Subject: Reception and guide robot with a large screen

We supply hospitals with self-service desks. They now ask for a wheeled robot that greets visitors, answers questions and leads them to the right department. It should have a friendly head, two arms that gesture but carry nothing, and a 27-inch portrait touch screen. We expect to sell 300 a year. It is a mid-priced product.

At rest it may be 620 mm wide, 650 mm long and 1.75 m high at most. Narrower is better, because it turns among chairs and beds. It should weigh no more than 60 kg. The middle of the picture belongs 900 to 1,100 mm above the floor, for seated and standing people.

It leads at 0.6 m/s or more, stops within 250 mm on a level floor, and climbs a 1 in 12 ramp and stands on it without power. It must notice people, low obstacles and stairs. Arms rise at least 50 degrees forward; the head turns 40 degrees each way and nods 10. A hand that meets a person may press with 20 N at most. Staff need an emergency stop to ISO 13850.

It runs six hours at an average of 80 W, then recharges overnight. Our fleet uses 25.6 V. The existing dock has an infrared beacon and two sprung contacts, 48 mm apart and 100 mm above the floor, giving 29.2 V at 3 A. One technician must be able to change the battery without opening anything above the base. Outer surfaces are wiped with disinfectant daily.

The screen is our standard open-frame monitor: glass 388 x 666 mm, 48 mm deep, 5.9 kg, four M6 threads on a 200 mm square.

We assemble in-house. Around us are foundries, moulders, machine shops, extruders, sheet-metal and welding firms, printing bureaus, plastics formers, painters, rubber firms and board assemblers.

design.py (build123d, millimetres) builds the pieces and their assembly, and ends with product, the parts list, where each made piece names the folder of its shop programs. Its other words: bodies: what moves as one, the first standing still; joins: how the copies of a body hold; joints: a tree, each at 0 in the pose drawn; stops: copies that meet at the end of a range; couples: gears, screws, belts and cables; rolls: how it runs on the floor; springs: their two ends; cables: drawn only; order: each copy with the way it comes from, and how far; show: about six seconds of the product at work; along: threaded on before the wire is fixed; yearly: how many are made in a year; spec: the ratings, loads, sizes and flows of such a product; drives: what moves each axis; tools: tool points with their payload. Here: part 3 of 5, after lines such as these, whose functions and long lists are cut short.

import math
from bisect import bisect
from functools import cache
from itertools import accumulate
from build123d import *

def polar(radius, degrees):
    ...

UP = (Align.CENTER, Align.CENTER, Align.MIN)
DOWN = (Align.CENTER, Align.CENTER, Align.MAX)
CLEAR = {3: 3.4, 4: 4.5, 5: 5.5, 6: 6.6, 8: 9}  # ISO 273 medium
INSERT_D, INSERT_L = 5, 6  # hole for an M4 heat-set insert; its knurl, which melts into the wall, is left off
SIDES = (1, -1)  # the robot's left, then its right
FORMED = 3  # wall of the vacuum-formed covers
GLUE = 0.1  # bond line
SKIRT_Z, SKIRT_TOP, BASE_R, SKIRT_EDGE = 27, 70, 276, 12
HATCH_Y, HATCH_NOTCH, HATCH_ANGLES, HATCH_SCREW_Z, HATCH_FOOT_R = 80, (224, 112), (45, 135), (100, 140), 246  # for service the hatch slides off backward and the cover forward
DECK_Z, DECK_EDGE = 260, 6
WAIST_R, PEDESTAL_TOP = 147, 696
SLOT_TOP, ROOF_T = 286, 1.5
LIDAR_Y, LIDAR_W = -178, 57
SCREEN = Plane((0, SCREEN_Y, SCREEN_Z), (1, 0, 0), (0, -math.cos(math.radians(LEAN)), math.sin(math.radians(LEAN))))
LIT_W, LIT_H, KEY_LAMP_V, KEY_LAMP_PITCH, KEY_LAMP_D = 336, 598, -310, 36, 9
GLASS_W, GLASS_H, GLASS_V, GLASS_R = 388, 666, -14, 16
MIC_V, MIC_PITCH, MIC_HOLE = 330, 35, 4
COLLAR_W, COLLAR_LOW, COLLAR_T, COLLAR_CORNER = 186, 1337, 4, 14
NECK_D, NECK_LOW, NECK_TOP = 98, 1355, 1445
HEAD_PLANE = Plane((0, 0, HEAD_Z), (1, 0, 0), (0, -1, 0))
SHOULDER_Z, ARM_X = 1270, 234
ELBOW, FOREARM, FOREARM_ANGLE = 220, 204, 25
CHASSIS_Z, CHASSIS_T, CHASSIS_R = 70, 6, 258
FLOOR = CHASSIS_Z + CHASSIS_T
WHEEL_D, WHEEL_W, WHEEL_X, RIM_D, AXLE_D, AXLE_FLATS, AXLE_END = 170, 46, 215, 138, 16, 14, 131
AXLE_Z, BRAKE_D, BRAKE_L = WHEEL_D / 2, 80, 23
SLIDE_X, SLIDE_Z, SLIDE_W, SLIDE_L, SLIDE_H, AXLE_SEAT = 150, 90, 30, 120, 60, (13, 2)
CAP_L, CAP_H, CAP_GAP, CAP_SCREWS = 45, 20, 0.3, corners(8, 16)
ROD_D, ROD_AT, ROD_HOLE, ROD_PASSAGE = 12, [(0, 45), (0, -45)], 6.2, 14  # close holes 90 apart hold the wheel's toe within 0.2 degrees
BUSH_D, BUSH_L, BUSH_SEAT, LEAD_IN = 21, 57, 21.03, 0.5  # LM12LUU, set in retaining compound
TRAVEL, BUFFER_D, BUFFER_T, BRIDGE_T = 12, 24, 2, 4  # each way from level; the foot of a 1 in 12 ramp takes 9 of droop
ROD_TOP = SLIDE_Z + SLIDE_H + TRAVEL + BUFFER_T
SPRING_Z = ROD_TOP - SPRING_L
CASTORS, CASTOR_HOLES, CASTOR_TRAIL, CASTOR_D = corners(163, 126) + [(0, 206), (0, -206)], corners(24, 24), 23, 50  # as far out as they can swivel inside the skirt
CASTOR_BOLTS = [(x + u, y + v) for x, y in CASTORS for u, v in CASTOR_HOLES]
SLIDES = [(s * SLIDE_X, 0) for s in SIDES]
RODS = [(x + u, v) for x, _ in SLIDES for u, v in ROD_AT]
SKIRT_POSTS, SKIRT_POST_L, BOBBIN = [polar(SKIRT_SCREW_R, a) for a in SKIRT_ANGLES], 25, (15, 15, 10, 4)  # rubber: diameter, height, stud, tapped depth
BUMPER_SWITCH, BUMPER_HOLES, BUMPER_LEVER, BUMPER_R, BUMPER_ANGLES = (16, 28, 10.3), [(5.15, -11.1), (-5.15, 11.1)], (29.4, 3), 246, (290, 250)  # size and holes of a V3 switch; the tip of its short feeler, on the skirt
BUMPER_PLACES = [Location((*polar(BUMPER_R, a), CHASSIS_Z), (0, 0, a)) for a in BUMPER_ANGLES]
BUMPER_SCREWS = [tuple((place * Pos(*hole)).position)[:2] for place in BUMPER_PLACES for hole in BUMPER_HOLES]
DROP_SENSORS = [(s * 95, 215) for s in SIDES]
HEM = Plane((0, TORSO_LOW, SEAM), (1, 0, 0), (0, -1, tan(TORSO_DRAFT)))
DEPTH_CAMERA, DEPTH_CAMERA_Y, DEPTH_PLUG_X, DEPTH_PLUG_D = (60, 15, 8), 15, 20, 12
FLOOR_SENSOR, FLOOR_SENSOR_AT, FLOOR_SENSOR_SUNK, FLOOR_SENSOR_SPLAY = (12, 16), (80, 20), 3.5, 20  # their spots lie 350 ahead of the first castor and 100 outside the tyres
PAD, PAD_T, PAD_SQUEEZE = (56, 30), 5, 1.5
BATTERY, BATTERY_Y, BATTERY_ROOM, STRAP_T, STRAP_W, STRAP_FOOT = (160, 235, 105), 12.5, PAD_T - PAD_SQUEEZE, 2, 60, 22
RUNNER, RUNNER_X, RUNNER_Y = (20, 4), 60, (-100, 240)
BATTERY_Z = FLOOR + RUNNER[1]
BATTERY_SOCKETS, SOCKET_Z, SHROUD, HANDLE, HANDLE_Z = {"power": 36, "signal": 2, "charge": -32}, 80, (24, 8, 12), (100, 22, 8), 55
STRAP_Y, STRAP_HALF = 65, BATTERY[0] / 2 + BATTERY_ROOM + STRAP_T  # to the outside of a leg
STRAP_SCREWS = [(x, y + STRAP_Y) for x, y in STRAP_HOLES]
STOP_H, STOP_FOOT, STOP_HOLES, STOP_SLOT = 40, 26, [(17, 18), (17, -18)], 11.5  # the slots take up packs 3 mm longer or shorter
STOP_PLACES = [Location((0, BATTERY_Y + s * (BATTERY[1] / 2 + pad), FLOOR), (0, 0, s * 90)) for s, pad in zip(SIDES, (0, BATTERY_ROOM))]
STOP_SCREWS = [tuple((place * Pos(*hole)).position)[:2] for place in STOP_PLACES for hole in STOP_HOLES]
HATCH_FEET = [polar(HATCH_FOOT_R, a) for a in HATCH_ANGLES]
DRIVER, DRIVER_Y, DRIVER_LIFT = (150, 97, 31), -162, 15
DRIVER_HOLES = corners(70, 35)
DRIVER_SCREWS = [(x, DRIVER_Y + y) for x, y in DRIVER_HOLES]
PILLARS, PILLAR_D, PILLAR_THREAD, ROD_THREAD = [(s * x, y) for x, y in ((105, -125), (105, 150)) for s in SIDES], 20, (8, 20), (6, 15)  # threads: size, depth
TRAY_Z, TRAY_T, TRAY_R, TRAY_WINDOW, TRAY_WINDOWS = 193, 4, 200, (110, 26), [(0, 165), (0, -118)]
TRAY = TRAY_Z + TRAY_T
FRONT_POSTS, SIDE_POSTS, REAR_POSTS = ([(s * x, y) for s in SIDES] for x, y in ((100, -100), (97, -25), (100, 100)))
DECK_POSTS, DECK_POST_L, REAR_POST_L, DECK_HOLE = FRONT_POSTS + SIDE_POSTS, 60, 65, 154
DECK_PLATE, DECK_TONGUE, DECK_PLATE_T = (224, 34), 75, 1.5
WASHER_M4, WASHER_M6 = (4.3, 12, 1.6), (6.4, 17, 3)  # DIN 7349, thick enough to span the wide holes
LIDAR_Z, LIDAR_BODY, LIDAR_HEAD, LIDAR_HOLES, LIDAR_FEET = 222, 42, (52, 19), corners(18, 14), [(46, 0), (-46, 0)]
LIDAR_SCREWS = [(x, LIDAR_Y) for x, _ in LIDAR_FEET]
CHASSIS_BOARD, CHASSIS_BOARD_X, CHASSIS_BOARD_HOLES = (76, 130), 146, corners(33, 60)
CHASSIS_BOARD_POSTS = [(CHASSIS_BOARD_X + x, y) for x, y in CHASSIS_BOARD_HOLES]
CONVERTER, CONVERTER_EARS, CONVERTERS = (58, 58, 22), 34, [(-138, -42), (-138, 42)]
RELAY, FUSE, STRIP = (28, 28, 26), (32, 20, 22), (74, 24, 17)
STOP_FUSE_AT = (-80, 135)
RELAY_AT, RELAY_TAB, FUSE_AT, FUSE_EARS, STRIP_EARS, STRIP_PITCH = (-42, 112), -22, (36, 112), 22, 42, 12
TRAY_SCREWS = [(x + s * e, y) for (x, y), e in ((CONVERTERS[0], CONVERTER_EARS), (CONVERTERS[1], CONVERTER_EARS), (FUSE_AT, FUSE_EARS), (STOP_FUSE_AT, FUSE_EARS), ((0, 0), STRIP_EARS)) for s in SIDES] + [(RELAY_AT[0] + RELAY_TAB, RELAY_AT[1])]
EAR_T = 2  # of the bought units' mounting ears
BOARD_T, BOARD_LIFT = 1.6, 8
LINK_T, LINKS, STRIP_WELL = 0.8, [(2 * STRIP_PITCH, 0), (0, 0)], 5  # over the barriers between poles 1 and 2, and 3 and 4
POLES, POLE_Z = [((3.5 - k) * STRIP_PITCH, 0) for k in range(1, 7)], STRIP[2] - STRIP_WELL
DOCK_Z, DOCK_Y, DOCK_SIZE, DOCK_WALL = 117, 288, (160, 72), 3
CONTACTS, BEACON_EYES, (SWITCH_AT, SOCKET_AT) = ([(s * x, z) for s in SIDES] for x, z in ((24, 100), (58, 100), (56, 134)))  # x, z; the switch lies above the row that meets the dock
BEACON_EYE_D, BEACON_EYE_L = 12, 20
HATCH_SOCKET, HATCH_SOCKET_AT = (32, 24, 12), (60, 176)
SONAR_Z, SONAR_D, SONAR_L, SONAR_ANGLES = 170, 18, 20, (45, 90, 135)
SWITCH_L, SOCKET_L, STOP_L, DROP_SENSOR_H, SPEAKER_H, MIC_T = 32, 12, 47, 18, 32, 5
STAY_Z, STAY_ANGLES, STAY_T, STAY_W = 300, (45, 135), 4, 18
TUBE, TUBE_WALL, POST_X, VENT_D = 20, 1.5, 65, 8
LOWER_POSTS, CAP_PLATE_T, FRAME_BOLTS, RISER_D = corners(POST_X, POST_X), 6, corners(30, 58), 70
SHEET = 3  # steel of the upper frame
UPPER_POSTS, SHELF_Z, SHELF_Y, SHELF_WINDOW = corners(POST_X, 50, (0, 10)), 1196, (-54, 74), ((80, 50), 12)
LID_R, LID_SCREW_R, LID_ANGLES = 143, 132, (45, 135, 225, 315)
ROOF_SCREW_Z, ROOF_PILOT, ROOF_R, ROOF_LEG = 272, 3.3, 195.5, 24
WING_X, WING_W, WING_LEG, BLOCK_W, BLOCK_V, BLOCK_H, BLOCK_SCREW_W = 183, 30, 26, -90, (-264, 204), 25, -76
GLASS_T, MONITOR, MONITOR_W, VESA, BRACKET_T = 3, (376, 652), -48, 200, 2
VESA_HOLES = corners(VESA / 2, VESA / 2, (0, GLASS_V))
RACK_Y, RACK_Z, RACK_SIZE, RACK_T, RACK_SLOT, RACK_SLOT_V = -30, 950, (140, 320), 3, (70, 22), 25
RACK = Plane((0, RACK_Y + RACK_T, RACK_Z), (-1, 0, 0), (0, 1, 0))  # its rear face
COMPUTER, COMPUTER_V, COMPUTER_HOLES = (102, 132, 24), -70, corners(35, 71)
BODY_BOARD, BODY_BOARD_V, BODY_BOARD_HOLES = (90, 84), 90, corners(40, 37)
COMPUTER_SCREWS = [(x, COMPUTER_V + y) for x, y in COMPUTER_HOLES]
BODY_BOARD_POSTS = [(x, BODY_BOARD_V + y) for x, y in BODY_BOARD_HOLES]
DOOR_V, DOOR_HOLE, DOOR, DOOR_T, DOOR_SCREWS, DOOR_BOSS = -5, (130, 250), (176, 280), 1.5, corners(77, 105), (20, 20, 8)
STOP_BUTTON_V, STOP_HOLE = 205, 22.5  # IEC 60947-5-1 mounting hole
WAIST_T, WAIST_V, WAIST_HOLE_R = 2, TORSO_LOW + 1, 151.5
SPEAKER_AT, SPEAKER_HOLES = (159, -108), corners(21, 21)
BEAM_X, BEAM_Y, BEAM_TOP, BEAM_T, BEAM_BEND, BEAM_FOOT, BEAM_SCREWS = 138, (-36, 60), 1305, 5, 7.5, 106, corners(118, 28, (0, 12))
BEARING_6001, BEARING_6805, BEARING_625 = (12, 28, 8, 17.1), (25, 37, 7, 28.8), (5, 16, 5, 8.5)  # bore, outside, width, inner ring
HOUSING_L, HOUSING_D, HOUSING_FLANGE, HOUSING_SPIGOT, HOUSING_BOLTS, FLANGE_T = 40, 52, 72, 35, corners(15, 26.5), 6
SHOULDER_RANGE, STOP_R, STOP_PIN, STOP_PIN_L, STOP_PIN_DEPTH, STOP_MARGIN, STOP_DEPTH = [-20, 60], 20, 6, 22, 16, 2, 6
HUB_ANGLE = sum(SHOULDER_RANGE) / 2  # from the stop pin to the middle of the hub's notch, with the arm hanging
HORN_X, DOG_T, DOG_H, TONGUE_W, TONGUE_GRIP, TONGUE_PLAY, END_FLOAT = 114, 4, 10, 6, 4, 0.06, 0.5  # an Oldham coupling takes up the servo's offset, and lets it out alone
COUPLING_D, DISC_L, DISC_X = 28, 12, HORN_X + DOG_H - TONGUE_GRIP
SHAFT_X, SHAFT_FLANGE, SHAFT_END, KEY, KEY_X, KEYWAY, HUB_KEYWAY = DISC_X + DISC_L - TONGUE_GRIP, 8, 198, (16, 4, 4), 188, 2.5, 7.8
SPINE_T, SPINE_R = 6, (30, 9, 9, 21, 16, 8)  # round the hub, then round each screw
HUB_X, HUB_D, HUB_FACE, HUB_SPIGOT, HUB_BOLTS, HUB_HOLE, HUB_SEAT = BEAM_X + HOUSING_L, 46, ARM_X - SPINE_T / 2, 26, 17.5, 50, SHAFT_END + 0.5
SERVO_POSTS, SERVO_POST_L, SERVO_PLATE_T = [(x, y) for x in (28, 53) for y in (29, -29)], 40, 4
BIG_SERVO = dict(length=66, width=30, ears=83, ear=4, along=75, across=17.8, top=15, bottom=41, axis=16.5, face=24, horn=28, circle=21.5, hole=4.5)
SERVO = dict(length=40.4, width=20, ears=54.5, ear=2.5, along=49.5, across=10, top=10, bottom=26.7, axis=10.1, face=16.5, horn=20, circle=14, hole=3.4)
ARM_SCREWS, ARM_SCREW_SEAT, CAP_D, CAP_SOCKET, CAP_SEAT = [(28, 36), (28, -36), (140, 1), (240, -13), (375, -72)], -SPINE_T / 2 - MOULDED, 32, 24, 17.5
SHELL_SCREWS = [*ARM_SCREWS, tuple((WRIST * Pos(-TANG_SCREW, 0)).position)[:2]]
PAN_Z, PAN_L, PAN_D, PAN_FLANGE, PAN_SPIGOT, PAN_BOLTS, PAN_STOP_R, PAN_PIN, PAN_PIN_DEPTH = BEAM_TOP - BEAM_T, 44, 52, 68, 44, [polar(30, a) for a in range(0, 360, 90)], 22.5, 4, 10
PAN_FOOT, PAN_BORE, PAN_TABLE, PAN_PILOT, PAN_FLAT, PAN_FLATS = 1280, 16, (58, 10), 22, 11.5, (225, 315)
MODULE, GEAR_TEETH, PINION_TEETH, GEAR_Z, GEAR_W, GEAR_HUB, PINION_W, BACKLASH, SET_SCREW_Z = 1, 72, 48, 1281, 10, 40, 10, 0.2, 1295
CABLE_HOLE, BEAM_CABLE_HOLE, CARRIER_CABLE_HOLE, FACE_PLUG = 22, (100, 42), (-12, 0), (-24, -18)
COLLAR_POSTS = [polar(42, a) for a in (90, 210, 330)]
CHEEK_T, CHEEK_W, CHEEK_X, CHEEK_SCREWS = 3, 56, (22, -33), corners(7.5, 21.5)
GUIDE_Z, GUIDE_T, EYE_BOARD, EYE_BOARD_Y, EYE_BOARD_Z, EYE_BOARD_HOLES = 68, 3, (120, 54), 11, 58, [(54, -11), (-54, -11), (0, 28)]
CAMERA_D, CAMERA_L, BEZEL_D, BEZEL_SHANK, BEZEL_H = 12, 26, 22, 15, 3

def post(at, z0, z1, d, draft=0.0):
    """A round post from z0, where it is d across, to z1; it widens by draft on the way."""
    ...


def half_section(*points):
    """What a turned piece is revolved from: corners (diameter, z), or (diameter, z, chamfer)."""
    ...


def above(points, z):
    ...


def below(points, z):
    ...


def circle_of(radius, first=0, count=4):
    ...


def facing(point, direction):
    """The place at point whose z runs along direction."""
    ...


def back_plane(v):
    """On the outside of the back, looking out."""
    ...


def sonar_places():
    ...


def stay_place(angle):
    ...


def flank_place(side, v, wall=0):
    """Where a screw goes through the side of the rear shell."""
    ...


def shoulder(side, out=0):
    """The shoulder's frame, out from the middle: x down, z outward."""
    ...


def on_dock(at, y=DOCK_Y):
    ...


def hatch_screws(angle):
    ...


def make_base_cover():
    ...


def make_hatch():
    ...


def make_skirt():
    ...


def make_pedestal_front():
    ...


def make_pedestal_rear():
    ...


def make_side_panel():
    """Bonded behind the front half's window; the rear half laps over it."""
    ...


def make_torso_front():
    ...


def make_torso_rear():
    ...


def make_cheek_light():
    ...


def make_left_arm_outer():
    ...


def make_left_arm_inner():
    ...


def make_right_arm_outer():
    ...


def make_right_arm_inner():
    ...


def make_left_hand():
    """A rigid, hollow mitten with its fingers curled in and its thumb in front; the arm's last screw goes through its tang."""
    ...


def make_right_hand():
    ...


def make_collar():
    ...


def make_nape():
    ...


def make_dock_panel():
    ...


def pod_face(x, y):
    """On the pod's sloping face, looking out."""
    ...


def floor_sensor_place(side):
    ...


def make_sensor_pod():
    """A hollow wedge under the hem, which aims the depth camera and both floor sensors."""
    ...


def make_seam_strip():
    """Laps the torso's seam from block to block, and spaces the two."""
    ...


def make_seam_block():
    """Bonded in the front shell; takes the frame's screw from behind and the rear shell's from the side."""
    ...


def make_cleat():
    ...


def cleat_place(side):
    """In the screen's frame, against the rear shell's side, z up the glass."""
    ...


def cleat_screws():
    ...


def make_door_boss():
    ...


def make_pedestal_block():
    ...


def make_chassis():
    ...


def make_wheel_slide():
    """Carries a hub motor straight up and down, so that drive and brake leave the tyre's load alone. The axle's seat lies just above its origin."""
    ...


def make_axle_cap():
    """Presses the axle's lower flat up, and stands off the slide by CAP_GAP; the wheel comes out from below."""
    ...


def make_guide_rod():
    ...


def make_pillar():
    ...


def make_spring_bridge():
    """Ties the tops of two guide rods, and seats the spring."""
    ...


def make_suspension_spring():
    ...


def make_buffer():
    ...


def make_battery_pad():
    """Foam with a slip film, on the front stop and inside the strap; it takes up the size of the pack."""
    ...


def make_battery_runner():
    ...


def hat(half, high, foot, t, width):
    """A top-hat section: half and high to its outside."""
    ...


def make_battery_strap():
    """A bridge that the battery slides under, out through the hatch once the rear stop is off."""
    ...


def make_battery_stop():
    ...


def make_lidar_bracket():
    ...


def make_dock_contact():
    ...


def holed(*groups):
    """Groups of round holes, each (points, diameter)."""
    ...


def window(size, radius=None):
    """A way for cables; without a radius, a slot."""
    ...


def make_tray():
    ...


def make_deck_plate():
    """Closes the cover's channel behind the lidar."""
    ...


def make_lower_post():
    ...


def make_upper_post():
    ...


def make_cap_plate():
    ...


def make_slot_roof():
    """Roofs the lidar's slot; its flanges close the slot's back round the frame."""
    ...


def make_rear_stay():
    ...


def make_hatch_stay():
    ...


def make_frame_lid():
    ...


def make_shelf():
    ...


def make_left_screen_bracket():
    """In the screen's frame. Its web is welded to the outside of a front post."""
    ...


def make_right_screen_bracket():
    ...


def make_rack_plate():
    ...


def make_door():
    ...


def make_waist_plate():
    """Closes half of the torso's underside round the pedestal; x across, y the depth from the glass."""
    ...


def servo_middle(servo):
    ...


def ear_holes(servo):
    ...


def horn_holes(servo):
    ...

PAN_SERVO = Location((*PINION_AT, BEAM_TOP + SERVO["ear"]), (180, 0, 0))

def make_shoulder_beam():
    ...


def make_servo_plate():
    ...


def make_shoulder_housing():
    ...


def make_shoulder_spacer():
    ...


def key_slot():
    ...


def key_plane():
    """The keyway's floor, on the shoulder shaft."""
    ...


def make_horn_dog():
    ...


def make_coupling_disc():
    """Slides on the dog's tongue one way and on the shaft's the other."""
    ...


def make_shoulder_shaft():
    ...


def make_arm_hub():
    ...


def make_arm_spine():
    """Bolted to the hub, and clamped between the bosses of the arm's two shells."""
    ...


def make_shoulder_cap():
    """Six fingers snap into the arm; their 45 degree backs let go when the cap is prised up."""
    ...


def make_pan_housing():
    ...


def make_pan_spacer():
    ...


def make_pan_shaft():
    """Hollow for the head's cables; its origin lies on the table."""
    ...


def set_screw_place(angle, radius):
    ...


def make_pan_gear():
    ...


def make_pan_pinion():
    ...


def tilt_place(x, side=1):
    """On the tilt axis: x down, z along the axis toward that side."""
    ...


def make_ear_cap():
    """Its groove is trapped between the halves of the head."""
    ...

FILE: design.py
def make_camera_bezel():
    bore, shank = CAMERA_D + GLUE, BEZEL_SHANK - GLUE
    with BuildPart() as bezel:
        revolve(half_section((bore, -COLLAR_T), (shank, -COLLAR_T, 0.4), (shank, 0), (BEZEL_D, 0), (BEZEL_D, BEZEL_H, 1.5), (bore, BEZEL_H, 1)), Axis.Z)
    return bezel.part


# ======================================================================== Circuit boards
def board(size, holes, d=3.2):
    with BuildPart() as bare:
        with BuildSketch():
            RectangleRounded(*size, 3)
            add(holed((holes, d)), mode=Mode.SUBTRACT)
        extrude(amount=BOARD_T)
    return bare.part


def make_chassis_board():
    return board(CHASSIS_BOARD, CHASSIS_BOARD_HOLES)


def make_body_board():
    return board(BODY_BOARD, BODY_BOARD_HOLES)


def make_eye_board():
    return board(EYE_BOARD, [(x, y - EYE_BOARD_Y) for x, y in EYE_BOARD_HOLES])


# ======================================================================== Standard parts
CAP_HEADS = {3: (5.5, 2.5), 4: (7, 3), 5: (8.5, 4), 6: (10, 5), 8: (13, 6)}  # ISO 4762: head, key
BUTTON_HEADS = {3: (5.7, 1.65, 2), 4: (7.6, 2.2, 2.5), 5: (9.5, 2.75, 3), 6: (10.5, 3.3, 4)}  # ISO 7380: head, height, key
PAN_HEADS = {2.9: (5.5, 2.4), 3.5: (6.6, 2.9), 4.2: (8, 3.5)}
STANDOFFS = {3: (5.5, 6, 6), 4: (7, 8, 12), 6: (10, 10, 15)}  # flats, stud, tapped depth


def hexagon(flats, z0, z1):
    with BuildPart() as prism:
        with BuildSketch(Plane.XY.offset(z0)):
            RegularPolygon(flats / 2, 6, major_radius=False)
        extrude(amount=z1 - z0)
    return prism.part


@cache
def make_cap_screw(d, length):
    head, key = CAP_HEADS[d]
    with BuildPart() as screw:
        revolve(half_section((0, -length), (d, -length, d / 10), (d, 0), (head, 0), (head, d, d / 10), (0, d)), Axis.Z)
        add(hexagon(key, d / 2, d), mode=Mode.SUBTRACT)
    return screw.part


@cache
def make_button_screw(d, length):
    head, high, key = BUTTON_HEADS[d]
    with BuildPart() as screw:
        revolve(half_section((0, -length), (d, -length, d / 10), (d, 0), (head, 0), (head, 0.2 * high), (0.8 * head, 0.65 * high), (0.45 * head, high), (0, high)), Axis.Z)
        add(hexagon(key, 0.3 * high, high), mode=Mode.SUBTRACT)
    return screw.part


@cache
def make_hexagon_screw(d, length, flats, high):
    with BuildPart() as screw:
        revolve(half_section((0, -length), (d, -length, d / 10), (d, 0), (0, 0)), Axis.Z)
        add(hexagon(flats, 0, high))
    return screw.part


@cache
def make_tapping_screw(d, length):
    head, high = PAN_HEADS[d]
    with BuildPart() as screw:
        revolve(half_section((0, -length), (0.2 * d, -length), (d, 0.8 * d - length), (d, 0), (head, 0), (head, high, 0.35 * high), (0, high)), Axis.Z)
        with Locations((0, 0, high)):
            for turn in (0, 90):
                Box(head / 2, d / 5, high / 2, rotation=(0, 0, turn), align=DOWN, mode=Mode.SUBTRACT)
    return screw.part


@cache
def make_set_screw(length):
    with BuildPart() as screw:
        revolve(half_section((0, -length), (4, -length, 0.5), (4, 0), (0, 0)), Axis.Z)
        add(hexagon(2, -2.3, 0), mode=Mode.SUBTRACT)
    return screw.part


@cache
def make_nut(d, flats, high, collar=0):
    with BuildPart() as nut:
        add(hexagon(flats, 0, high))
        if collar:
            Cylinder(0.45 * flats, high + collar, align=UP)
        Hole(d / 2)
    return nut.part


@cache
def make_ring(bore, outside, high):
    with BuildPart() as ring:
        Cylinder(outside / 2, high, align=UP)
        Hole(bore / 2)
    return ring.part


def make_insert():
    with BuildPart() as insert:
        Cylinder(INSERT_D / 2, INSERT_L, align=DOWN)
        Hole(4 / 2)
    return insert.part


def make_dowel(d, length):
    with BuildPart() as dowel:
        revolve(half_section((0, 0), (d, 0, d / 10), (d, length, d / 10), (0, length)), Axis.Z)
    return dowel.part


@cache
def make_standoff(d, length):
    flats, stud, depth = STANDOFFS[d]
    with BuildPart() as standoff:
        add(hexagon(flats, 0, length))
        Cylinder(d / 2, stud, align=DOWN)
        with Locations((0, 0, length)):
            Hole(d / 2, depth)
    return standoff.part


def make_inner_ring(bearing):
    bore, _, width, land = bearing
    with BuildPart() as ring:
        revolve(half_section((bore, 0, 0.3), (land, 0), (land, width), (bore, width, 0.3)), Axis.Z)
    return ring.part


def make_outer_ring(bearing):
    _, outside, width, land = bearing
    with BuildPart() as ring:
        revolve(half_section((land + 0.6, 0), (outside, 0, 0.3), (outside, width, 0.3), (land + 0.6, width)), Axis.Z)
    return ring.part


def make_ball_bush():
    with BuildPart() as bush:  # its balls are left out
        revolve(half_section((ROD_D + 0.05, 0), (BUSH_D, 0, 0.5), (BUSH_D, BUSH_L, 0.5), (ROD_D + 0.05, BUSH_L)), Axis.Z)
    return bush.part


def make_bobbin():
    d, high, stud, depth = BOBBIN
    with BuildPart() as bobbin:
        Cylinder(d / 2, high, align=UP)
        Cylinder(4 / 2, stud, align=DOWN)
        with Locations((0, 0, high)):
            Hole(4 / 2, depth)
    return bobbin.part


def make_liner(opening, panel):
    """Snaps over the edge of an opening that cables pass."""
    with BuildPart() as liner:
        for grow, top, thick, mode in ((2, 1.5, 1.5, Mode.ADD), (-0.05, 0, panel + 0.2, Mode.ADD), (0.5, -panel - 0.2, 1, Mode.ADD), (-1.5, 2, panel + 4, Mode.SUBTRACT)):
            with BuildSketch(Plane.XY.offset(top)):
                add(opening)
                offset(amount=grow)
            extrude(amount=-thick, mode=mode)
    return liner.part


def make_cable_bush(hole, panel):
    return make_liner(holed(([(0, 0)], hole)), panel)


def make_key():
    with BuildPart() as key:
        extrude(key_slot(), amount=KEY[2])
    return key.part


# ======================================================================== Bought units
CASTOR_AXLE = facing((-CASTOR_TRAIL, 0, CASTOR_D / 2 - CHASSIS_Z), (0, 1, 0))


def make_castor_plate():
    with BuildPart() as plate:
        with BuildSketch():
            RectangleRounded(60, 60, 5)
            add(holed((CASTOR_HOLES, 6.2)), mode=Mode.SUBTRACT)
        extrude(amount=-2)
        revolve(half_section((0, -2), (30, -2), (37, -5.6), (8, -5.6), (8, -12.2), (11.6, -12.2), (7.2, -14), (0, -14)), Axis.Z)  # upper race and king pin
    return plate.part


def make_castor_fork():
    with BuildPart() as fork:
        with BuildSketch(Plane.YZ):
            with Locations((0, -10 - CHASSIS_Z)):
                RectangleRounded(29, 2 * CHASSIS_Z, 5)
                RectangleRounded(25, 2 * CHASSIS_Z - 4, 3, mode=Mode.SUBTRACT)
        extrude(amount=CASTOR_D, both=True)
        with BuildSketch(Plane.XZ):
            with Locations((-CASTOR_TRAIL, CASTOR_D / 2 - CHASSIS_Z)):
                Circle(8)
            with Locations((0, -14)):
                Rectangle(40, 8)
            make_hull()
        extrude(amount=CASTOR_D, both=True, mode=Mode.INTERSECT)
        add(post((0, 0), -10, -6, 40, -20))
        Hole(8.2 / 2, 13)
        with Locations(CASTOR_AXLE):
            Cylinder(3, 38)
    return fork.part


def make_castor_wheel():
    with BuildPart() as wheel:
        with Locations(CASTOR_AXLE):
            Cylinder(CASTOR_D / 2, 20)
        fillet(wheel.edges().filter_by(GeomType.CIRCLE), 3)
        with Locations(CASTOR_AXLE):
            Cylinder(7.4, 24.6)
            Hole(3.1)
    return wheel.part


def make_hub_stator():
    """Windings and axle; z runs outward from the middle of the tyre."""
    half, seat = WHEEL_W / 2, SLIDE_X + SLIDE_W / 2 - WHEEL_X
    with BuildPart() as stator:
        revolve(half_section((0, AXLE_END - WHEEL_X), (AXLE_D, AXLE_END - WHEEL_X, 1), (AXLE_D, seat), (20, seat), (20, 6 - half), (120, 6 - half), (120, half - 8), (20, half - 8), (20, half - 4), (0, half - 4)), Axis.Z)
        with Locations((0, AXLE_FLATS / 2 + 2, seat), (0, -AXLE_FLATS / 2 - 2, seat)):
            Box(AXLE_D, 4, 40, align=DOWN, mode=Mode.SUBTRACT)
    return stator.part


def make_hub_rotor():
    half = WHEEL_W / 2
    with BuildPart() as rotor:
        revolve(half_section((20.1, -half), (RIM_D, -half, 1), (RIM_D, half, 1), (0, half), (0, half - 3.5), (20.1, half - 3.5), (20.1, half - 7.5), (121, half - 7.5), (121, 5.5 - half), (20.1, 5.5 - half)), Axis.Z)
    return rotor.part


def make_wheel_brake():
    """On the motor's axle. Its springs hold the rotor whenever its coil is off."""
    with BuildPart() as brake:
        with Locations((0, 0, -WHEEL_W / 2 - 0.5)):
            Cylinder(BRAKE_D / 2, BRAKE_L, align=DOWN)
        chamfer(brake.faces().sort_by(Axis.Z)[0].edges(), 2)
        Hole(20 / 2)
    return brake.part


def make_tyre():
    with BuildPart() as tyre:
        Cylinder(WHEEL_D / 2, WHEEL_W)
        fillet(tyre.edges().filter_by(GeomType.CIRCLE), 12)
        Hole(RIM_D / 2)
    return tyre.part


def make_battery():
    with BuildPart() as battery:
        Box(*BATTERY, align=UP)
        fillet(battery.edges(), 5)
        with BuildSketch(Plane.XZ.offset(-BATTERY[1] / 2)):  # shrouds of the keyed sockets
            with Locations([(x, SOCKET_Z) for x in BATTERY_SOCKETS.values()]):
                RectangleRounded(SHROUD[0], SHROUD[2], 2)
                RectangleRounded(SHROUD[0] - 3, SHROUD[2] - 3, 1, mode=Mode.SUBTRACT)
        extrude(amount=-SHROUD[1])
        with BuildSketch(Plane.XY.offset(HANDLE_Z)):
            with Locations((0, BATTERY[1] / 2)):
                RectangleRounded(HANDLE[0], 2 * HANDLE[1], 10)
                RectangleRounded(HANDLE[0] - 8, 2 * HANDLE[1] - 8, 6, mode=Mode.SUBTRACT)
        extrude(amount=HANDLE[2])
    return battery.part


def cased_unit(size, ears, holes, d, fins=0):
    """A box on a base plate that reaches out as mounting ears."""
    with BuildPart() as unit:
        with BuildSketch():
            RectangleRounded(*ears, 3)
            add(holed((holes, d)), mode=Mode.SUBTRACT)
        extrude(amount=EAR_T)
        with BuildSketch():
            RectangleRounded(*size[:2], 2)
        extrude(amount=size[2])
        if fins:
            with Locations((0, 0, size[2])):
                with GridLocations(size[0] / (fins + 1), 0, fins, 1):
                    Box(4, size[1], 3, align=DOWN, mode=Mode.SUBTRACT)
    return unit.part


def make_wheel_driver():
    return cased_unit((DRIVER[0] - 22, *DRIVER[1:]), DRIVER[:2], DRIVER_HOLES, CLEAR[4], 11)


def ear_pair(reach):
    return [(s * reach, 0) for s in SIDES]


def make_converter():
    return cased_unit(CONVERTER, (2 * CONVERTER_EARS + 10, 16), ear_pair(CONVERTER_EARS), CLEAR[4], 6)


def make_fuse_holder():
    return cased_unit(FUSE, (2 * FUSE_EARS + 10, 14), ear_pair(FUSE_EARS), CLEAR[4])


def make_relay():
    with BuildPart() as relay:
        Box(*RELAY, align=UP)
        with Locations((RELAY_TAB, 0)):
            Box(18, 14, EAR_T, align=UP)
            Hole(CLEAR[4] / 2)
    return relay.part


def make_terminal_strip():
    with BuildPart() as strip:
        add(cased_unit(STRIP, (2 * STRIP_EARS + 10, 16), ear_pair(STRIP_EARS), CLEAR[4]))
        with Locations(above(POLES, POLE_Z)):
            Box(STRIP_PITCH - 2, STRIP[1], STRIP_WELL, align=UP, mode=Mode.SUBTRACT)
            Hole(3 / 2, 8)
    return strip.part


def make_terminal_link():
    with BuildPart() as link:
        add(hat(2.2, 6.4, 7, LINK_T, 8))
        with GridLocations(STRIP_PITCH, 0, 2, 1):
            Hole(CLEAR[3] / 2)
    return link.part


def make_bumper_switch():
    """Hangs under the chassis, x outward; its feeler lies on the skirt."""
    (width, length, high), root = BUMPER_SWITCH, (BUMPER_SWITCH[0] / 2, 3 - BUMPER_SWITCH[1] / 2)
    with BuildPart() as switch:
        with BuildSketch():
            RectangleRounded(width, length, 2)
            add(holed((BUMPER_HOLES, 3.1)), mode=Mode.SUBTRACT)
        extrude(amount=-high)
        with BuildSketch(Plane.XY.offset(-3)):
            Polygon(root, BUMPER_LEVER, (BUMPER_LEVER[0] - 0.6, BUMPER_LEVER[1]), (root[0] - 0.6, root[1]), align=None)
        extrude(amount=-4)
    return switch.part


def make_hatch_socket():
    with BuildPart() as socket:
        Box(*HATCH_SOCKET, align=DOWN)
        with Locations((0, 0, -HATCH_SOCKET[2])):
            Box(4, HATCH_SOCKET[1] / 2, 2, align=(Align.CENTER, Align.MAX, Align.MAX))  # the plug's latch
    return socket.part


def make_depth_camera():
    with BuildPart() as camera:
        Box(*DEPTH_CAMERA, align=DOWN)
        with GridLocations(18, 0, 3, 1):
            Hole(3.5, 0.5)
    return camera.part


def make_floor_sensor():
    with BuildPart() as sensor:
        Cylinder(FLOOR_SENSOR[0] / 2, FLOOR_SENSOR[1], align=DOWN)
        Hole(3.5, 0.5)
    return sensor.part


def make_computer():
    return cased_unit(COMPUTER, (COMPUTER[0], COMPUTER[1] + 20), COMPUTER_HOLES, CLEAR[3], 9)


def make_lidar():
    with BuildPart() as lidar:
        with BuildSketch():
            RectangleRounded(LIDAR_W, LIDAR_W, 4)
        extrude(amount=LIDAR_BODY)
        Cylinder(LIDAR_HEAD[0] / 2, LIDAR_BODY + LIDAR_HEAD[1], align=UP)
        fillet(lidar.faces().sort_by(Axis.Z)[-1].edges(), 3)
        with Locations(LIDAR_HOLES):
            Hole(3 / 2, 6)
    return lidar.part


def panel_unit(head, high, d, depth):
    """A head on the panel's face, and its barrel behind."""
    with BuildPart() as unit:
        revolve(half_section((0, -depth), (d, -depth, 0.5), (d, 0), (head, 0), (head, high, high / 3), (0, high)), Axis.Z)
    return unit.part


def make_drop_sensor():
    return panel_unit(22, DROP_SENSOR_H, 18, 27)


def make_sonar():
    return panel_unit(22, 2, SONAR_D - GLUE, SONAR_L)


def make_beacon_receiver():
    return panel_unit(15, 2, BEACON_EYE_D, BEACON_EYE_L)


def make_main_switch():
    return panel_unit(22, 2.5, 19, SWITCH_L)


def make_charging_socket():
    with BuildPart() as socket:
        add(panel_unit(19, 7, 16, SOCKET_L))
        with Locations((0, 0, 7)):
            Hole(6.3, 6)
    return socket.part


def make_stop_switch():
    with BuildPart() as switch:
        add(panel_unit(29.5, 11, 22, STOP_L))
        with Locations((0, 0, 11)):
            Hole(8, 8)
    return switch.part


def make_stop_button():
    with BuildPart() as button:
        revolve(half_section((0, 8), (16, 8), (16, 16), (26, 16), (26, 26), (40, 28), (40, 39), (0, 39)), Axis.Z)
        fillet(button.faces().sort_by(Axis.Z)[-1].edges(), 6)
    return button.part


def make_speaker():
    with BuildPart() as speaker:
        with BuildSketch():
            RectangleRounded(52, 52, 6)
            add(holed((SPEAKER_HOLES, CLEAR[3])), mode=Mode.SUBTRACT)
        extrude(amount=EAR_T)
        revolve(half_section((0, 0), (48, 0), (48, 4), (30, 16), (40, 16), (40, SPEAKER_H), (0, SPEAKER_H)), Axis.Z)
        add(post((0, 0), 0, 9, 45, -55), mode=Mode.SUBTRACT)  # the cone
    return speaker.part


def make_camera():
    with BuildPart() as camera:
        Cylinder(CAMERA_D / 2, CAMERA_L, align=DOWN)
        Hole(3, 0.5)
    return camera.part

def make_microphone_bar():
    with BuildPart() as bar:
        Box(3 * MIC_PITCH + 15, 10, MIC_T, align=DOWN)
    return bar.part


def make_monitor():
    with BuildPart() as monitor:
        with BuildSketch(Plane.XY.offset(MONITOR_W)):
            with Locations((0, GLASS_V)):
                RectangleRounded(*MONITOR, 10)
        extrude(amount=-MONITOR_W - GLASS_T - 1)
        with Locations(above(VESA_HOLES, MONITOR_W)):
            Hole(6 / 2, 12)
    return monitor.part


def lit_areas(room=0):
    with BuildSketch() as lit:
        Rectangle(LIT_W + 2 * room, LIT_H + 2 * room)
        with Locations((0, KEY_LAMP_V)):
            with GridLocations(KEY_LAMP_PITCH, 0, 5, 1):
                Circle(KEY_LAMP_D / 2 + room)
    return lit.sketch


def make_display():
    with BuildPart() as display:
        with BuildSketch(Plane.XY.offset(-GLASS_T)):
            with Locations((0, GLASS_V)):
                RectangleRounded(*MONITOR, 10)
        extrude(amount=-1)
        extrude(lit_areas(), amount=-GLASS_T)
    return display.part


def make_screen_glass():
    with BuildPart() as glass:
        with BuildSketch():
            with Locations((0, GLASS_V)):
                RectangleRounded(GLASS_W, GLASS_H, GLASS_R)
            add(lit_areas(1), mode=Mode.SUBTRACT)
        extrude(amount=-GLASS_T)
    return glass.part


def make_servo_case(servo):
    """The underside of its ears lies on z = 0, its output on the z axis."""
    with BuildPart() as case:
        with BuildSketch(Plane.XY.offset(-servo["bottom"])):
            with Locations((servo_middle(servo), 0)):
                RectangleRounded(servo["length"], servo["width"], 1.5)
        extrude(amount=servo["bottom"] + servo["top"])
        with BuildSketch():
            with Locations((servo_middle(servo), 0)):
                RectangleRounded(servo["ears"], servo["width"] - 1, 1.5)
            add(holed((ear_holes(servo), servo["hole"])), mode=Mode.SUBTRACT)
        extrude(amount=servo["ear"])
        with Locations((0, 0, servo["top"])):
            Cylinder(5, 1.6, align=UP)
            Hole(3, 4)
    return case.part


HORN_T = 4


def make_servo_horn(servo):
    with BuildPart() as horn:
        with Locations((0, 0, servo["face"])):
            Cylinder(servo["horn"] / 2, HORN_T, align=DOWN)
            Cylinder(5.9 / 2, servo["face"] - servo["top"] + 3.9, align=DOWN)  # 25-tooth spline
            with Locations(horn_holes(servo)):
                Hole(3 / 2, HORN_T)
    return horn.part


# ======================================================================== Where things stand
def turned_to(side):
    return Rot(0, 0, 0 if side > 0 else 180)


def wheel_place(side):
    return Plane((side * WHEEL_X, 0, AXLE_Z), (0, side, 0), (side, 0, 0)).location


def hub_place(side, out):
    """The shoulder's frame, turned as the hub stands when the arm hangs."""
    return shoulder(side, out) * Rot(0, 0, side * HUB_ANGLE)


def flipped(place):
    return place * Rot(180, 0, 0)


ON_SCREEN, ON_HEAD, ON_RACK = SCREEN.location, HEAD_PLANE.location, RACK.location
ON_DOOR, ON_STOP = ON_SCREEN * back_plane(DOOR_V).location, ON_SCREEN * back_plane(STOP_BUTTON_V).location
CASTOR_PLACES = [Location((x, y, CHASSIS_Z), (0, 0, -90)) for x, y in CASTORS]
HATCH_SCREWS = [place for angle in HATCH_ANGLES for place in hatch_screws(angle)]
ON_HEM = ON_SCREEN * HEM.location
FLOOR_SENSORS = [ON_HEM * floor_sensor_place(s) for s in SIDES]
BOBBIN_Z = CHASSIS_Z - SKIRT_POST_L
PAD_PLACES = [Location((0, STOP_PLACES[1].position.Y, FLOOR + STOP_H - PAD[1] / 2 - 1), (-90, 0, 0)), Plane((0, STRAP_Y, BATTERY_Z + BATTERY[2] + BATTERY_ROOM), (0, 1, 0), (0, 0, -1)).location,
              *(Plane((s * (STRAP_HALF - STRAP_T), STRAP_Y, BATTERY_Z + BATTERY[2] / 2), (0, 1, 0), (-s, 0, 0)).location for s in SIDES)]
BLOCK_PLACES = [ON_SCREEN * Pos(0, v) * turned_to(s) for s in SIDES for v in BLOCK_V]
WING_FIXINGS, FLANK_FIXINGS = ([p * q for p in BLOCK_PLACES] for q in (facing((WING_X, 0, BLOCK_W - SHEET), (0, 0, -1)), flank_place(1, 0)))
WAIST_PLACES = [ON_SCREEN * Location((0, WAIST_V + WAIST_T / 2, 0), (90, 0, 0)) * Rot(0, 0 if s > 0 else 180, 0) for s in SIDES]
SPEAKER_PLACES = [ON_SCREEN * Location((s * SPEAKER_AT[0], WAIST_V + WAIST_T, SPEAKER_AT[1]), (-90, 0, 0)) for s in SIDES]
WAIST_FIXINGS = [ON_SCREEN * facing((s * x, WAIST_V, w), (0, -1, 0)) for s in SIDES for x, w in cleat_screws()]
SERVO_PLATE_X, SERVO_X = BEAM_X - SERVO_POST_L, HORN_X - BIG_SERVO["face"]
ARMS = [shoulder(s, ARM_X) for s in SIDES]
WRISTS = [arm * Location((ELBOW, 0, 0), (0, 0, -s * FOREARM_ANGLE)) * Pos(FOREARM, 0) for s, arm in zip(SIDES, ARMS)]
PINION = PAN_SERVO * Rot(0, 0, 180 / PINION_TEETH)
TILT_SERVO = tilt_place(CHEEK_X[0])
LID_SCREWS = [polar(LID_SCREW_R, a) for a in LID_ANGLES]
LENS_OUT = GLUE + COLLAR_T + BEZEL_H - 1
HEAD_CAMERA_Z = 76

if __name__ == "__main__":
    pillar, slide, axle_cap, ball_bush, guide_rod, brake = make_pillar(), make_wheel_slide(), make_axle_cap(), make_ball_bush(), make_guide_rod(), make_wheel_brake()
    spring, bridge, buffer, battery_stop, runner = make_suspension_spring(), make_spring_bridge(), make_buffer(), make_battery_stop(), make_battery_runner()
    bobbin, bumper_switch, floor_sensor, beacon_receiver, link = make_bobbin(), make_bumper_switch(), make_floor_sensor(), make_beacon_receiver(), make_terminal_link()
    dog, disc, seam_strip, cheek_light, pad = make_horn_dog(), make_coupling_disc(), make_seam_strip(), make_cheek_light(), make_battery_pad()
    castor_plate, castor_fork, castor_wheel, stator, rotor, tyre = make_castor_plate(), make_castor_fork(), make_castor_wheel(), make_hub_stator(), make_hub_rotor(), make_tyre()
    drop_sensor, sonar, converter, contact, speaker, camera, insert = make_drop_sensor(), make_sonar(), make_converter(), make_dock_contact(), make_speaker(), make_camera(), make_insert()
    lower_post, upper_post, side_panel, pedestal_block, rear_stay = make_lower_post(), make_upper_post(), make_side_panel(), make_pedestal_block(), make_rear_stay()
    seam_block, cleat, door_boss, waist_plate, ear_cap = make_seam_block(), make_cleat(), make_door_boss(), make_waist_plate(), make_ear_cap()
    housing, shoulder_spacer, shaft, hub, key, shoulder_cap = make_shoulder_housing(), make_shoulder_spacer(), make_shoulder_shaft(), make_arm_hub(), make_key(), make_shoulder_cap()
    servo_plate, arm_servo, arm_horn, neck_servo, neck_horn = make_servo_plate(), make_servo_case(BIG_SERVO), make_servo_horn(BIG_SERVO), make_servo_case(SERVO), make_servo_horn(SERVO)
    stop_pin, spine, hatch_stay, fuse_holder, tray_liner = make_dowel(STOP_PIN, STOP_PIN_L), make_arm_spine(), make_hatch_stay(), make_fuse_holder(), make_liner(window(TRAY_WINDOW), TRAY_T)
    assembly = Compound(children=[
        Pos(0, 0, CHASSIS_Z) * make_chassis(),  # Chassis
        *[p * castor_plate for p in CASTOR_PLACES],  # Castor plate
        *[p * castor_fork for p in CASTOR_PLACES],  # Castor fork
        *[p * castor_wheel for p in CASTOR_PLACES],  # Castor wheel
        *[p * make_button_screw(6, 16) for p in above(CASTOR_BOLTS, FLOOR)],  # Castor bolt
        *[p * make_nut(6, 10, 5.2, 1.8) for p in below(CASTOR_BOLTS, CHASSIS_Z - 2)],  # Castor nut
        *[p * slide for p in above(SLIDES, SLIDE_Z)],  # Wheel slide
        *[p * ball_bush for p in above(RODS, SLIDE_Z + SLIDE_H - BUSH_L)],  # Ball bush
        *[p * axle_cap for p in above(SLIDES, SLIDE_Z - CAP_GAP)],  # Axle cap
        *[Pos(*at) * p * make_cap_screw(5, 30) for at in SLIDES for p in below(CAP_SCREWS, SLIDE_Z - CAP_GAP - CAP_H)],  # Axle cap screw
        *[wheel_place(s) * stator for s in SIDES],  # Hub motor stator
        *[wheel_place(s) * rotor for s in SIDES],  # Hub motor rotor
        *[wheel_place(s) * brake for s in SIDES],  # Wheel brake
        *[wheel_place(s) * tyre for s in SIDES],  # Tyre
        *[p * guide_rod for p in above(RODS, FLOOR)],  # Guide rod
        *[p * make_cap_screw(6, 16) for p in below(RODS, CHASSIS_Z) + above(RODS, ROD_TOP + BRIDGE_T)],  # Guide rod screw
        *[p * buffer for p in above(RODS, FLOOR) + below(RODS, ROD_TOP)],  # Buffer
        *[p * spring for p in above(SLIDES, SPRING_Z)],  # Suspension spring
        *[p * bridge for p in above(SLIDES, ROD_TOP)],  # Spring bridge
        *[p * drop_sensor for p in above(DROP_SENSORS, FLOOR)],  # Drop sensor
        *[p * make_nut(18, 24, 4) for p in below(DROP_SENSORS, CHASSIS_Z)],  # Drop sensor nut
        *[Pos(s * RUNNER_X, 0, FLOOR) * runner for s in SIDES],  # Battery runner
        *[p * pad for p in PAD_PLACES],  # Battery pad
        Pos(0, BATTERY_Y, BATTERY_Z) * make_battery(),  # Battery
        Pos(0, STRAP_Y, FLOOR) * make_battery_strap(),  # Battery strap
        *[p * battery_stop for p in STOP_PLACES],  # Battery stop
        *[p * make_cap_screw(5, 8) for p in above(STRAP_SCREWS + STOP_SCREWS, FLOOR + STRAP_T)],  # Battery screw
        *[p * make_standoff(4, DRIVER_LIFT) for p in above(DRIVER_SCREWS, FLOOR)],  # Wheel driver standoff
        Pos(0, DRIVER_Y, FLOOR + DRIVER_LIFT) * make_wheel_driver(),  # Wheel driver
        *[p * make_cap_screw(4, 8) for p in above(DRIVER_SCREWS, FLOOR + DRIVER_LIFT + EAR_T)],  # Wheel driver screw
        *[Rot(0, 0, a) * hatch_stay for a in HATCH_ANGLES],  # Hatch stay
        *[p * make_cap_screw(5, 10) for p in above(HATCH_FEET, FLOOR + STAY_T)],  # Hatch stay screw
        *[p * pillar for p in above(PILLARS, FLOOR)],  # Pillar
        *[p * make_cap_screw(8, 20) for p in below(PILLARS, CHASSIS_Z) + above(PILLARS, TRAY)],  # Pillar screw
        *[p * bumper_switch for p in BUMPER_PLACES],  # Bumper switch
        *[p * make_cap_screw(3, 16) for p in below(BUMPER_SCREWS, CHASSIS_Z - BUMPER_SWITCH[2])],  # Bumper switch screw
        *[p * make_standoff(4, SKIRT_POST_L) for p in below(SKIRT_POSTS, CHASSIS_Z)],  # Skirt standoff
        *[p * bobbin for p in below(SKIRT_POSTS, BOBBIN_Z)],  # Skirt bobbin
        make_skirt(),  # Skirt
        *[p * make_button_screw(4, 6) for p in below(SKIRT_POSTS, SKIRT_Z)],  # Skirt screw

        Pos(0, 0, TRAY_Z) * make_tray(),  # Tray
        *[p * tray_liner for p in above(TRAY_WINDOWS, TRAY)],  # Tray liner
        *[p * lower_post for p in above(LOWER_POSTS, TRAY)],  # Lower post
        Pos(0, 0, PEDESTAL_TOP - CAP_PLATE_T) * make_cap_plate(),  # Cap plate
        Pos(0, LIDAR_Y, TRAY) * make_lidar_bracket(),  # Lidar bracket
        Pos(0, LIDAR_Y, LIDAR_Z) * make_lidar(),  # Lidar
        *[Pos(0, LIDAR_Y) * p * make_cap_screw(3, 6) for p in below(LIDAR_HOLES, LIDAR_Z - STRAP_T)],  # Lidar screw
        Pos(*CONVERTERS[0], TRAY) * converter,  # Logic converter
        Pos(*CONVERTERS[1], TRAY) * converter,  # Servo converter
        Pos(*RELAY_AT, TRAY) * make_relay(),  # Motor relay
        Pos(*FUSE_AT, TRAY) * fuse_holder,  # Fuse holder
        Pos(*STOP_FUSE_AT, TRAY) * fuse_holder,  # Stop fuse holder
        Pos(0, 0, TRAY) * make_terminal_strip(),  # Terminal strip
        *[p * link for p in above(LINKS, TRAY + POLE_Z)],  # Terminal link
        *[p * make_button_screw(3, 6) for p in above(POLES[:4], TRAY + POLE_Z + LINK_T) + above(POLES[4:], TRAY + POLE_Z)],  # Terminal screw
        *[p * make_cap_screw(4, 6) for p in above(TRAY_SCREWS + LIDAR_SCREWS, TRAY + EAR_T)],  # Tray screw
        *[p * make_standoff(3, BOARD_LIFT) for p in above(CHASSIS_BOARD_POSTS, TRAY)],  # Chassis board standoff
        Pos(CHASSIS_BOARD_X, 0, TRAY + BOARD_LIFT) * make_chassis_board(),  # Chassis board
        *[p * make_cap_screw(3, 6) for p in above(CHASSIS_BOARD_POSTS, TRAY + BOARD_LIFT + BOARD_T)],  # Chassis board screw
        *[p * make_standoff(6, DECK_POST_L) for p in above(DECK_POSTS, TRAY)],  # Deck standoff
        *[p * make_standoff(6, REAR_POST_L) for p in above(REAR_POSTS, TRAY)],  # Stay standoff
        *[p * make_nut(6, 10, 5.2) for p in below(DECK_POSTS + REAR_POSTS, TRAY_Z)],  # Deck standoff nut
        make_base_cover(),  # Base cover
        Pos(0, 0, DECK_Z) * make_deck_plate(),  # Deck plate
        *[p * make_ring(*WASHER_M6) for p in above(SIDE_POSTS, DECK_Z)],  # Deck washer
        *[p * make_hexagon_screw(6, 16, 10, 4) for p in above(FRONT_POSTS, DECK_Z + DECK_PLATE_T) + above(SIDE_POSTS, DECK_Z + WASHER_M6[2])],  # Deck screw
        *[p * sonar for p in sonar_places()],  # Ultrasonic sensor
        make_hatch(),  # Hatch
        *[p * Pos(0, 0, 0.03) * make_button_screw(4, 8) for p in HATCH_SCREWS],  # Hatch screw
        make_dock_panel(),  # Dock panel
        *[on_dock(at) * contact for at in CONTACTS],  # Dock contact
        *[flipped(on_dock(at, DOCK_Y - DOCK_WALL - 4.7 * k)) * make_nut(5, 8, 4.7) for k in (0, 1) for at in CONTACTS],  # Dock contact nut
        *[on_dock(at) * beacon_receiver for at in BEACON_EYES],  # Beacon receiver
        on_dock(SWITCH_AT) * make_main_switch(),  # Main switch
        flipped(on_dock(SWITCH_AT, DOCK_Y - DOCK_WALL)) * make_nut(19, 22, 3),  # Main switch nut
        on_dock(SOCKET_AT) * make_charging_socket(),  # Charging socket
        flipped(on_dock(SOCKET_AT, DOCK_Y - DOCK_WALL)) * make_nut(16, 19, 2.5),  # Charging socket nut
        Pos(*HATCH_SOCKET_AT, DECK_Z - FORMED) * make_hatch_socket(),  # Hatch socket

        make_pedestal_front(),  # Pedestal front
        make_pedestal_rear(),  # Pedestal rear
        *[turned_to(s) * side_panel for s in SIDES],  # Side panel
        Pos(0, 0, SLOT_TOP) * make_slot_roof(),  # Slot roof
        *[facing((s * POST_X, -POST_X - TUBE / 2 - ROOF_T, ROOF_SCREW_Z), (0, -1, 0)) * make_tapping_screw(4.2, 9.5) for s in SIDES],  # Slot roof screw
        *[Location((0, 0, PEDESTAL_TOP), (0, 0, a)) * pedestal_block for a in LID_ANGLES],  # Pedestal block
        *[p * insert for p in above(LID_SCREWS, PEDESTAL_TOP)],  # Pedestal block insert
        *[p * make_ring(*WASHER_M4) for p in above(LID_SCREWS, PEDESTAL_TOP + SHEET)],  # Pedestal block washer
        *[p * make_cap_screw(4, 10) for p in above(LID_SCREWS, PEDESTAL_TOP + SHEET + WASHER_M4[2])],  # Pedestal block screw
        *[Rot(0, 0, a) * rear_stay for a in STAY_ANGLES],  # Rear stay
        *[p * make_cap_screw(6, 16) for p in above(REAR_POSTS, TRAY + REAR_POST_L + STAY_T)],  # Stay foot screw
        *[stay_place(a) * Pos(0, 0, 0.03) * make_button_screw(4, 8) for a in STAY_ANGLES],  # Rear stay screw

        make_frame_lid(),  # Frame lid
        *[p * make_cap_screw(6, 10) for p in above(FRAME_BOLTS, PEDESTAL_TOP + SHEET)],  # Frame bolt
        Pos(0, 0, PEDESTAL_TOP) * make_cable_bush(RISER_D, CAP_PLATE_T),  # Riser bush
        *[p * upper_post for p in above(UPPER_POSTS, PEDESTAL_TOP + SHEET)],  # Upper post
        make_shelf(),  # Shelf
        Pos(0, sum(SHELF_Y) / 2, SHELF_Z + SHEET) * make_liner(window(*SHELF_WINDOW), SHEET),  # Shelf liner
        ON_SCREEN * make_left_screen_bracket(),  # Left screen bracket
        ON_SCREEN * make_right_screen_bracket(),  # Right screen bracket
        ON_RACK * make_rack_plate(),  # Rack plate
        ON_RACK * Pos(0, RACK_SLOT_V) * make_liner(window(RACK_SLOT), RACK_T),  # Rack liner
        ON_RACK * Pos(0, COMPUTER_V) * make_computer(),  # Computer
        *[ON_RACK * p * make_cap_screw(3, 5) for p in above(COMPUTER_SCREWS, EAR_T)],  # Computer screw
        *[ON_RACK * p * make_standoff(3, BOARD_LIFT) for p in above(BODY_BOARD_POSTS, 0)],  # Body board standoff
        ON_RACK * Pos(0, BODY_BOARD_V, BOARD_LIFT) * make_body_board(),  # Body board
        *[ON_RACK * p * make_cap_screw(3, 6) for p in above(BODY_BOARD_POSTS, BOARD_LIFT + BOARD_T)],  # Body board screw
        ON_SCREEN * make_torso_front(),  # Torso front
        ON_SCREEN * Pos(0, MIC_V, -FORMED) * make_microphone_bar(),  # Microphone bar
        *[p * seam_block for p in BLOCK_PLACES],  # Seam block
        *[p * q * insert for p in BLOCK_PLACES for q in (facing((WING_X, 0, BLOCK_W), (0, 0, -1)), flank_place(1, 0, FORMED))],  # Seam block insert
        *[p * make_ring(*WASHER_M4) for p in WING_FIXINGS],  # Seam block washer
        *[p * Pos(0, 0, WASHER_M4[2]) * make_cap_screw(4, 10) for p in WING_FIXINGS],  # Seam block screw
        *[ON_SCREEN * Pos(0, sum(BLOCK_V) / 2) * turned_to(s) * seam_strip for s in SIDES],  # Seam strip
        ON_HEM * make_sensor_pod(),  # Sensor pod
        ON_HEM * pod_face(0, DEPTH_CAMERA_Y) * make_depth_camera(),  # Depth camera
        *[p * floor_sensor for p in FLOOR_SENSORS],  # Floor sensor
        ON_SCREEN * make_monitor(),  # Monitor
        ON_SCREEN * make_display(),  # Display
        ON_SCREEN * make_screen_glass(),  # Screen glass
        *[ON_SCREEN * p * make_ring(*WASHER_M6) for p in below(VESA_HOLES, MONITOR_W - BRACKET_T)],  # Monitor washer
        *[ON_SCREEN * p * make_cap_screw(6, 12) for p in below(VESA_HOLES, MONITOR_W - BRACKET_T - WASHER_M6[2])],  # Monitor screw
        ON_SCREEN * make_torso_rear(),  # Torso rear
        *[p * make_ring(*WASHER_M4) for p in FLANK_FIXINGS],  # Flank washer
        *[p * Pos(0, 0, WASHER_M4[2]) * make_button_screw(4, 10) for p in FLANK_FIXINGS],  # Flank screw
        *[ON_DOOR * p * door_boss for p in above(DOOR_SCREWS, -FORMED)],  # Door boss
        *[ON_DOOR * p * insert for p in above(DOOR_SCREWS, -FORMED)],  # Door boss insert
        ON_DOOR * make_door(),  # Door
        *[ON_DOOR * p * make_button_screw(4, 12) for p in above(DOOR_SCREWS, DOOR_T)],  # Door screw
        ON_STOP * make_stop_switch(),  # Stop switch
        ON_STOP * make_stop_button(),  # Stop button
        flipped(ON_STOP * Pos(0, 0, -FORMED)) * make_nut(22, 27, 3),  # Stop switch nut
        *[ON_SCREEN * cleat_place(s) * cleat for s in SIDES],  # Cleat
        *[p * Pos(0, 0, -WAIST_T) * insert for p in WAIST_FIXINGS],  # Cleat insert
        *[p * waist_plate for p in WAIST_PLACES],  # Waist plate
        *[p * make_button_screw(4, 8) for p in WAIST_FIXINGS],  # Waist plate screw
        *[p * speaker for p in SPEAKER_PLACES],  # Speaker
        *[p * q * make_button_screw(3, 10) for p in SPEAKER_PLACES for q in below(SPEAKER_HOLES, -WAIST_T)],  # Speaker screw
        *[p * q * make_nut(3, 5.5, 2.4, 1.6) for p in SPEAKER_PLACES for q in above(SPEAKER_HOLES, EAR_T)],  # Speaker nut

        make_shoulder_beam(),  # Shoulder beam
        *[p * make_cap_screw(5, 8) for p in below(BEAM_SCREWS, SHELF_Z)],  # Beam screw
        Pos(*BEAM_CABLE_HOLE, BEAM_TOP) * make_cable_bush(CABLE_HOLE, BEAM_T),  # Beam bush
        *[shoulder(s, BEAM_X) * housing for s in SIDES],  # Shoulder housing
        *[shoulder(s, BEAM_X) * p * make_cap_screw(4, 10) for s in SIDES for p in above(HOUSING_BOLTS, BEAM_T + FLANGE_T)],  # Shoulder housing screw
        *[shoulder(s, x) * make_outer_ring(BEARING_6001) for s in SIDES for x in (BEAM_X, HUB_X - BEARING_6001[2])],  # Shoulder bearing outer
        *[shoulder(s, x) * make_inner_ring(BEARING_6001) for s in SIDES for x in (BEAM_X, HUB_X - BEARING_6001[2])],  # Shoulder bearing inner
        *[shoulder(s, BEAM_X + BEARING_6001[2]) * shoulder_spacer for s in SIDES],  # Shoulder spacer
        *[shoulder(s, BEAM_X) * p * make_standoff(4, SERVO_POST_L) for s in SIDES for p in below(SERVO_POSTS, 0)],  # Servo standoff
        *[shoulder(s, SERVO_PLATE_X) * servo_plate for s in SIDES],  # Servo plate
        *[shoulder(s, SERVO_PLATE_X) * p * make_cap_screw(4, 10) for s in SIDES for p in below(SERVO_POSTS, -SERVO_PLATE_T)],  # Servo plate screw
        *[shoulder(s, SERVO_X) * arm_servo for s in SIDES],  # Arm servo
        *[shoulder(s, SERVO_X) * p * make_cap_screw(4, 8) for s in SIDES for p in below(ear_holes(BIG_SERVO), 0)],  # Arm servo screw
        *[hub_place(s, SERVO_X) * arm_horn for s in SIDES],  # Arm servo horn
        *[hub_place(s, HORN_X) * dog for s in SIDES],  # Horn dog
        *[hub_place(s, HORN_X) * p * make_button_screw(3, 8) for s in SIDES for p in above(horn_holes(BIG_SERVO), DOG_T)],  # Horn dog screw
        *[hub_place(s, DISC_X) * disc for s in SIDES],  # Coupling disc
        *[hub_place(s, SHAFT_X) * shaft for s in SIDES],  # Shoulder shaft
        *[hub_place(s, SHAFT_X) * key_plane().location * key for s in SIDES],  # Shoulder key
        *[hub_place(s, HUB_X) * hub for s in SIDES],  # Arm hub
        *[shoulder(s, HUB_X - STOP_PIN_DEPTH) * Pos(STOP_R, 0) * stop_pin for s in SIDES],  # Shoulder stop pin
        *[shoulder(s, HUB_SEAT) * make_ring(5.3, 15, 1) for s in SIDES],  # Hub washer
        *[shoulder(s, HUB_SEAT + 1) * make_cap_screw(5, 12) for s in SIDES],  # Hub screw
        *[arm * Rot(0 if s > 0 else 180, 0, 0) * spine for s, arm in zip(SIDES, ARMS)],  # Arm spine
        *[hub_place(s, HUB_FACE + SPINE_T) * p * make_cap_screw(4, 12) for s in SIDES for p in above(circle_of(HUB_BOLTS, 45), 0)],  # Arm bolt
        ARMS[0] * make_left_arm_inner(),  # Left arm inner
        ARMS[0] * make_left_arm_outer(),  # Left arm outer
        WRISTS[0] * make_left_hand(),  # Left hand
        ARMS[1] * make_right_arm_inner(),  # Right arm inner
        ARMS[1] * make_right_arm_outer(),  # Right arm outer
        WRISTS[1] * make_right_hand(),  # Right hand
        *[arm * p * make_tapping_screw(3.5, 19) for s, arm in zip(SIDES, ARMS) for p in below([(x, s * y) for x, y in SHELL_SCREWS], ARM_SCREW_SEAT)],  # Arm screw
        *[arm * Pos(0, 0, CAP_SEAT) * shoulder_cap for arm in ARMS],  # Shoulder cap

        Pos(0, 0, PAN_Z) * make_pan_housing(),  # Pan housing
        *[p * make_cap_screw(4, 10) for p in above(PAN_BOLTS, BEAM_TOP + FLANGE_T)],  # Pan housing screw
        *[Pos(0, 0, z) * make_outer_ring(BEARING_6805) for z in (PAN_Z, PAN_Z + PAN_L - BEARING_6805[2])],  # Pan bearing outer
        *[Pos(0, 0, z) * make_inner_ring(BEARING_6805) for z in (PAN_Z, PAN_Z + PAN_L - BEARING_6805[2])],  # Pan bearing inner
        Pos(0, 0, PAN_Z + BEARING_6805[2]) * make_pan_spacer(),  # Pan spacer
        Pos(-PAN_STOP_R, 0, PAN_Z + PAN_L - PAN_PIN_DEPTH) * make_dowel(PAN_PIN, 14),  # Pan stop pin
        Pos(0, 0, NECK_LOW) * make_pan_shaft(),  # Pan shaft
        Pos(0, 0, GEAR_Z) * make_pan_gear(),  # Pan gear
        *[Pos(0, 0, GEAR_Z) * set_screw_place(a, PAN_FLAT + 8) * make_set_screw(8) for a in PAN_FLATS],  # Gear set screw
        PAN_SERVO * neck_servo,  # Pan servo
        *[PAN_SERVO * p * make_cap_screw(3, 6) for p in below(ear_holes(SERVO), 0)],  # Pan servo screw
        PINION * neck_horn,  # Pan servo horn
        PINION * Pos(0, 0, SERVO["face"]) * make_pan_pinion(),  # Pan pinion
        *[PINION * p * make_cap_screw(3, 14) for p in above(horn_holes(SERVO), SERVO["face"] + PINION_W)],  # Pinion screw
        *[p * make_standoff(4, 40) for p in above(COLLAR_POSTS, BEAM_TOP)],  # Collar standoff
        make_collar(),  # Collar
        make_nape(),  # Nape
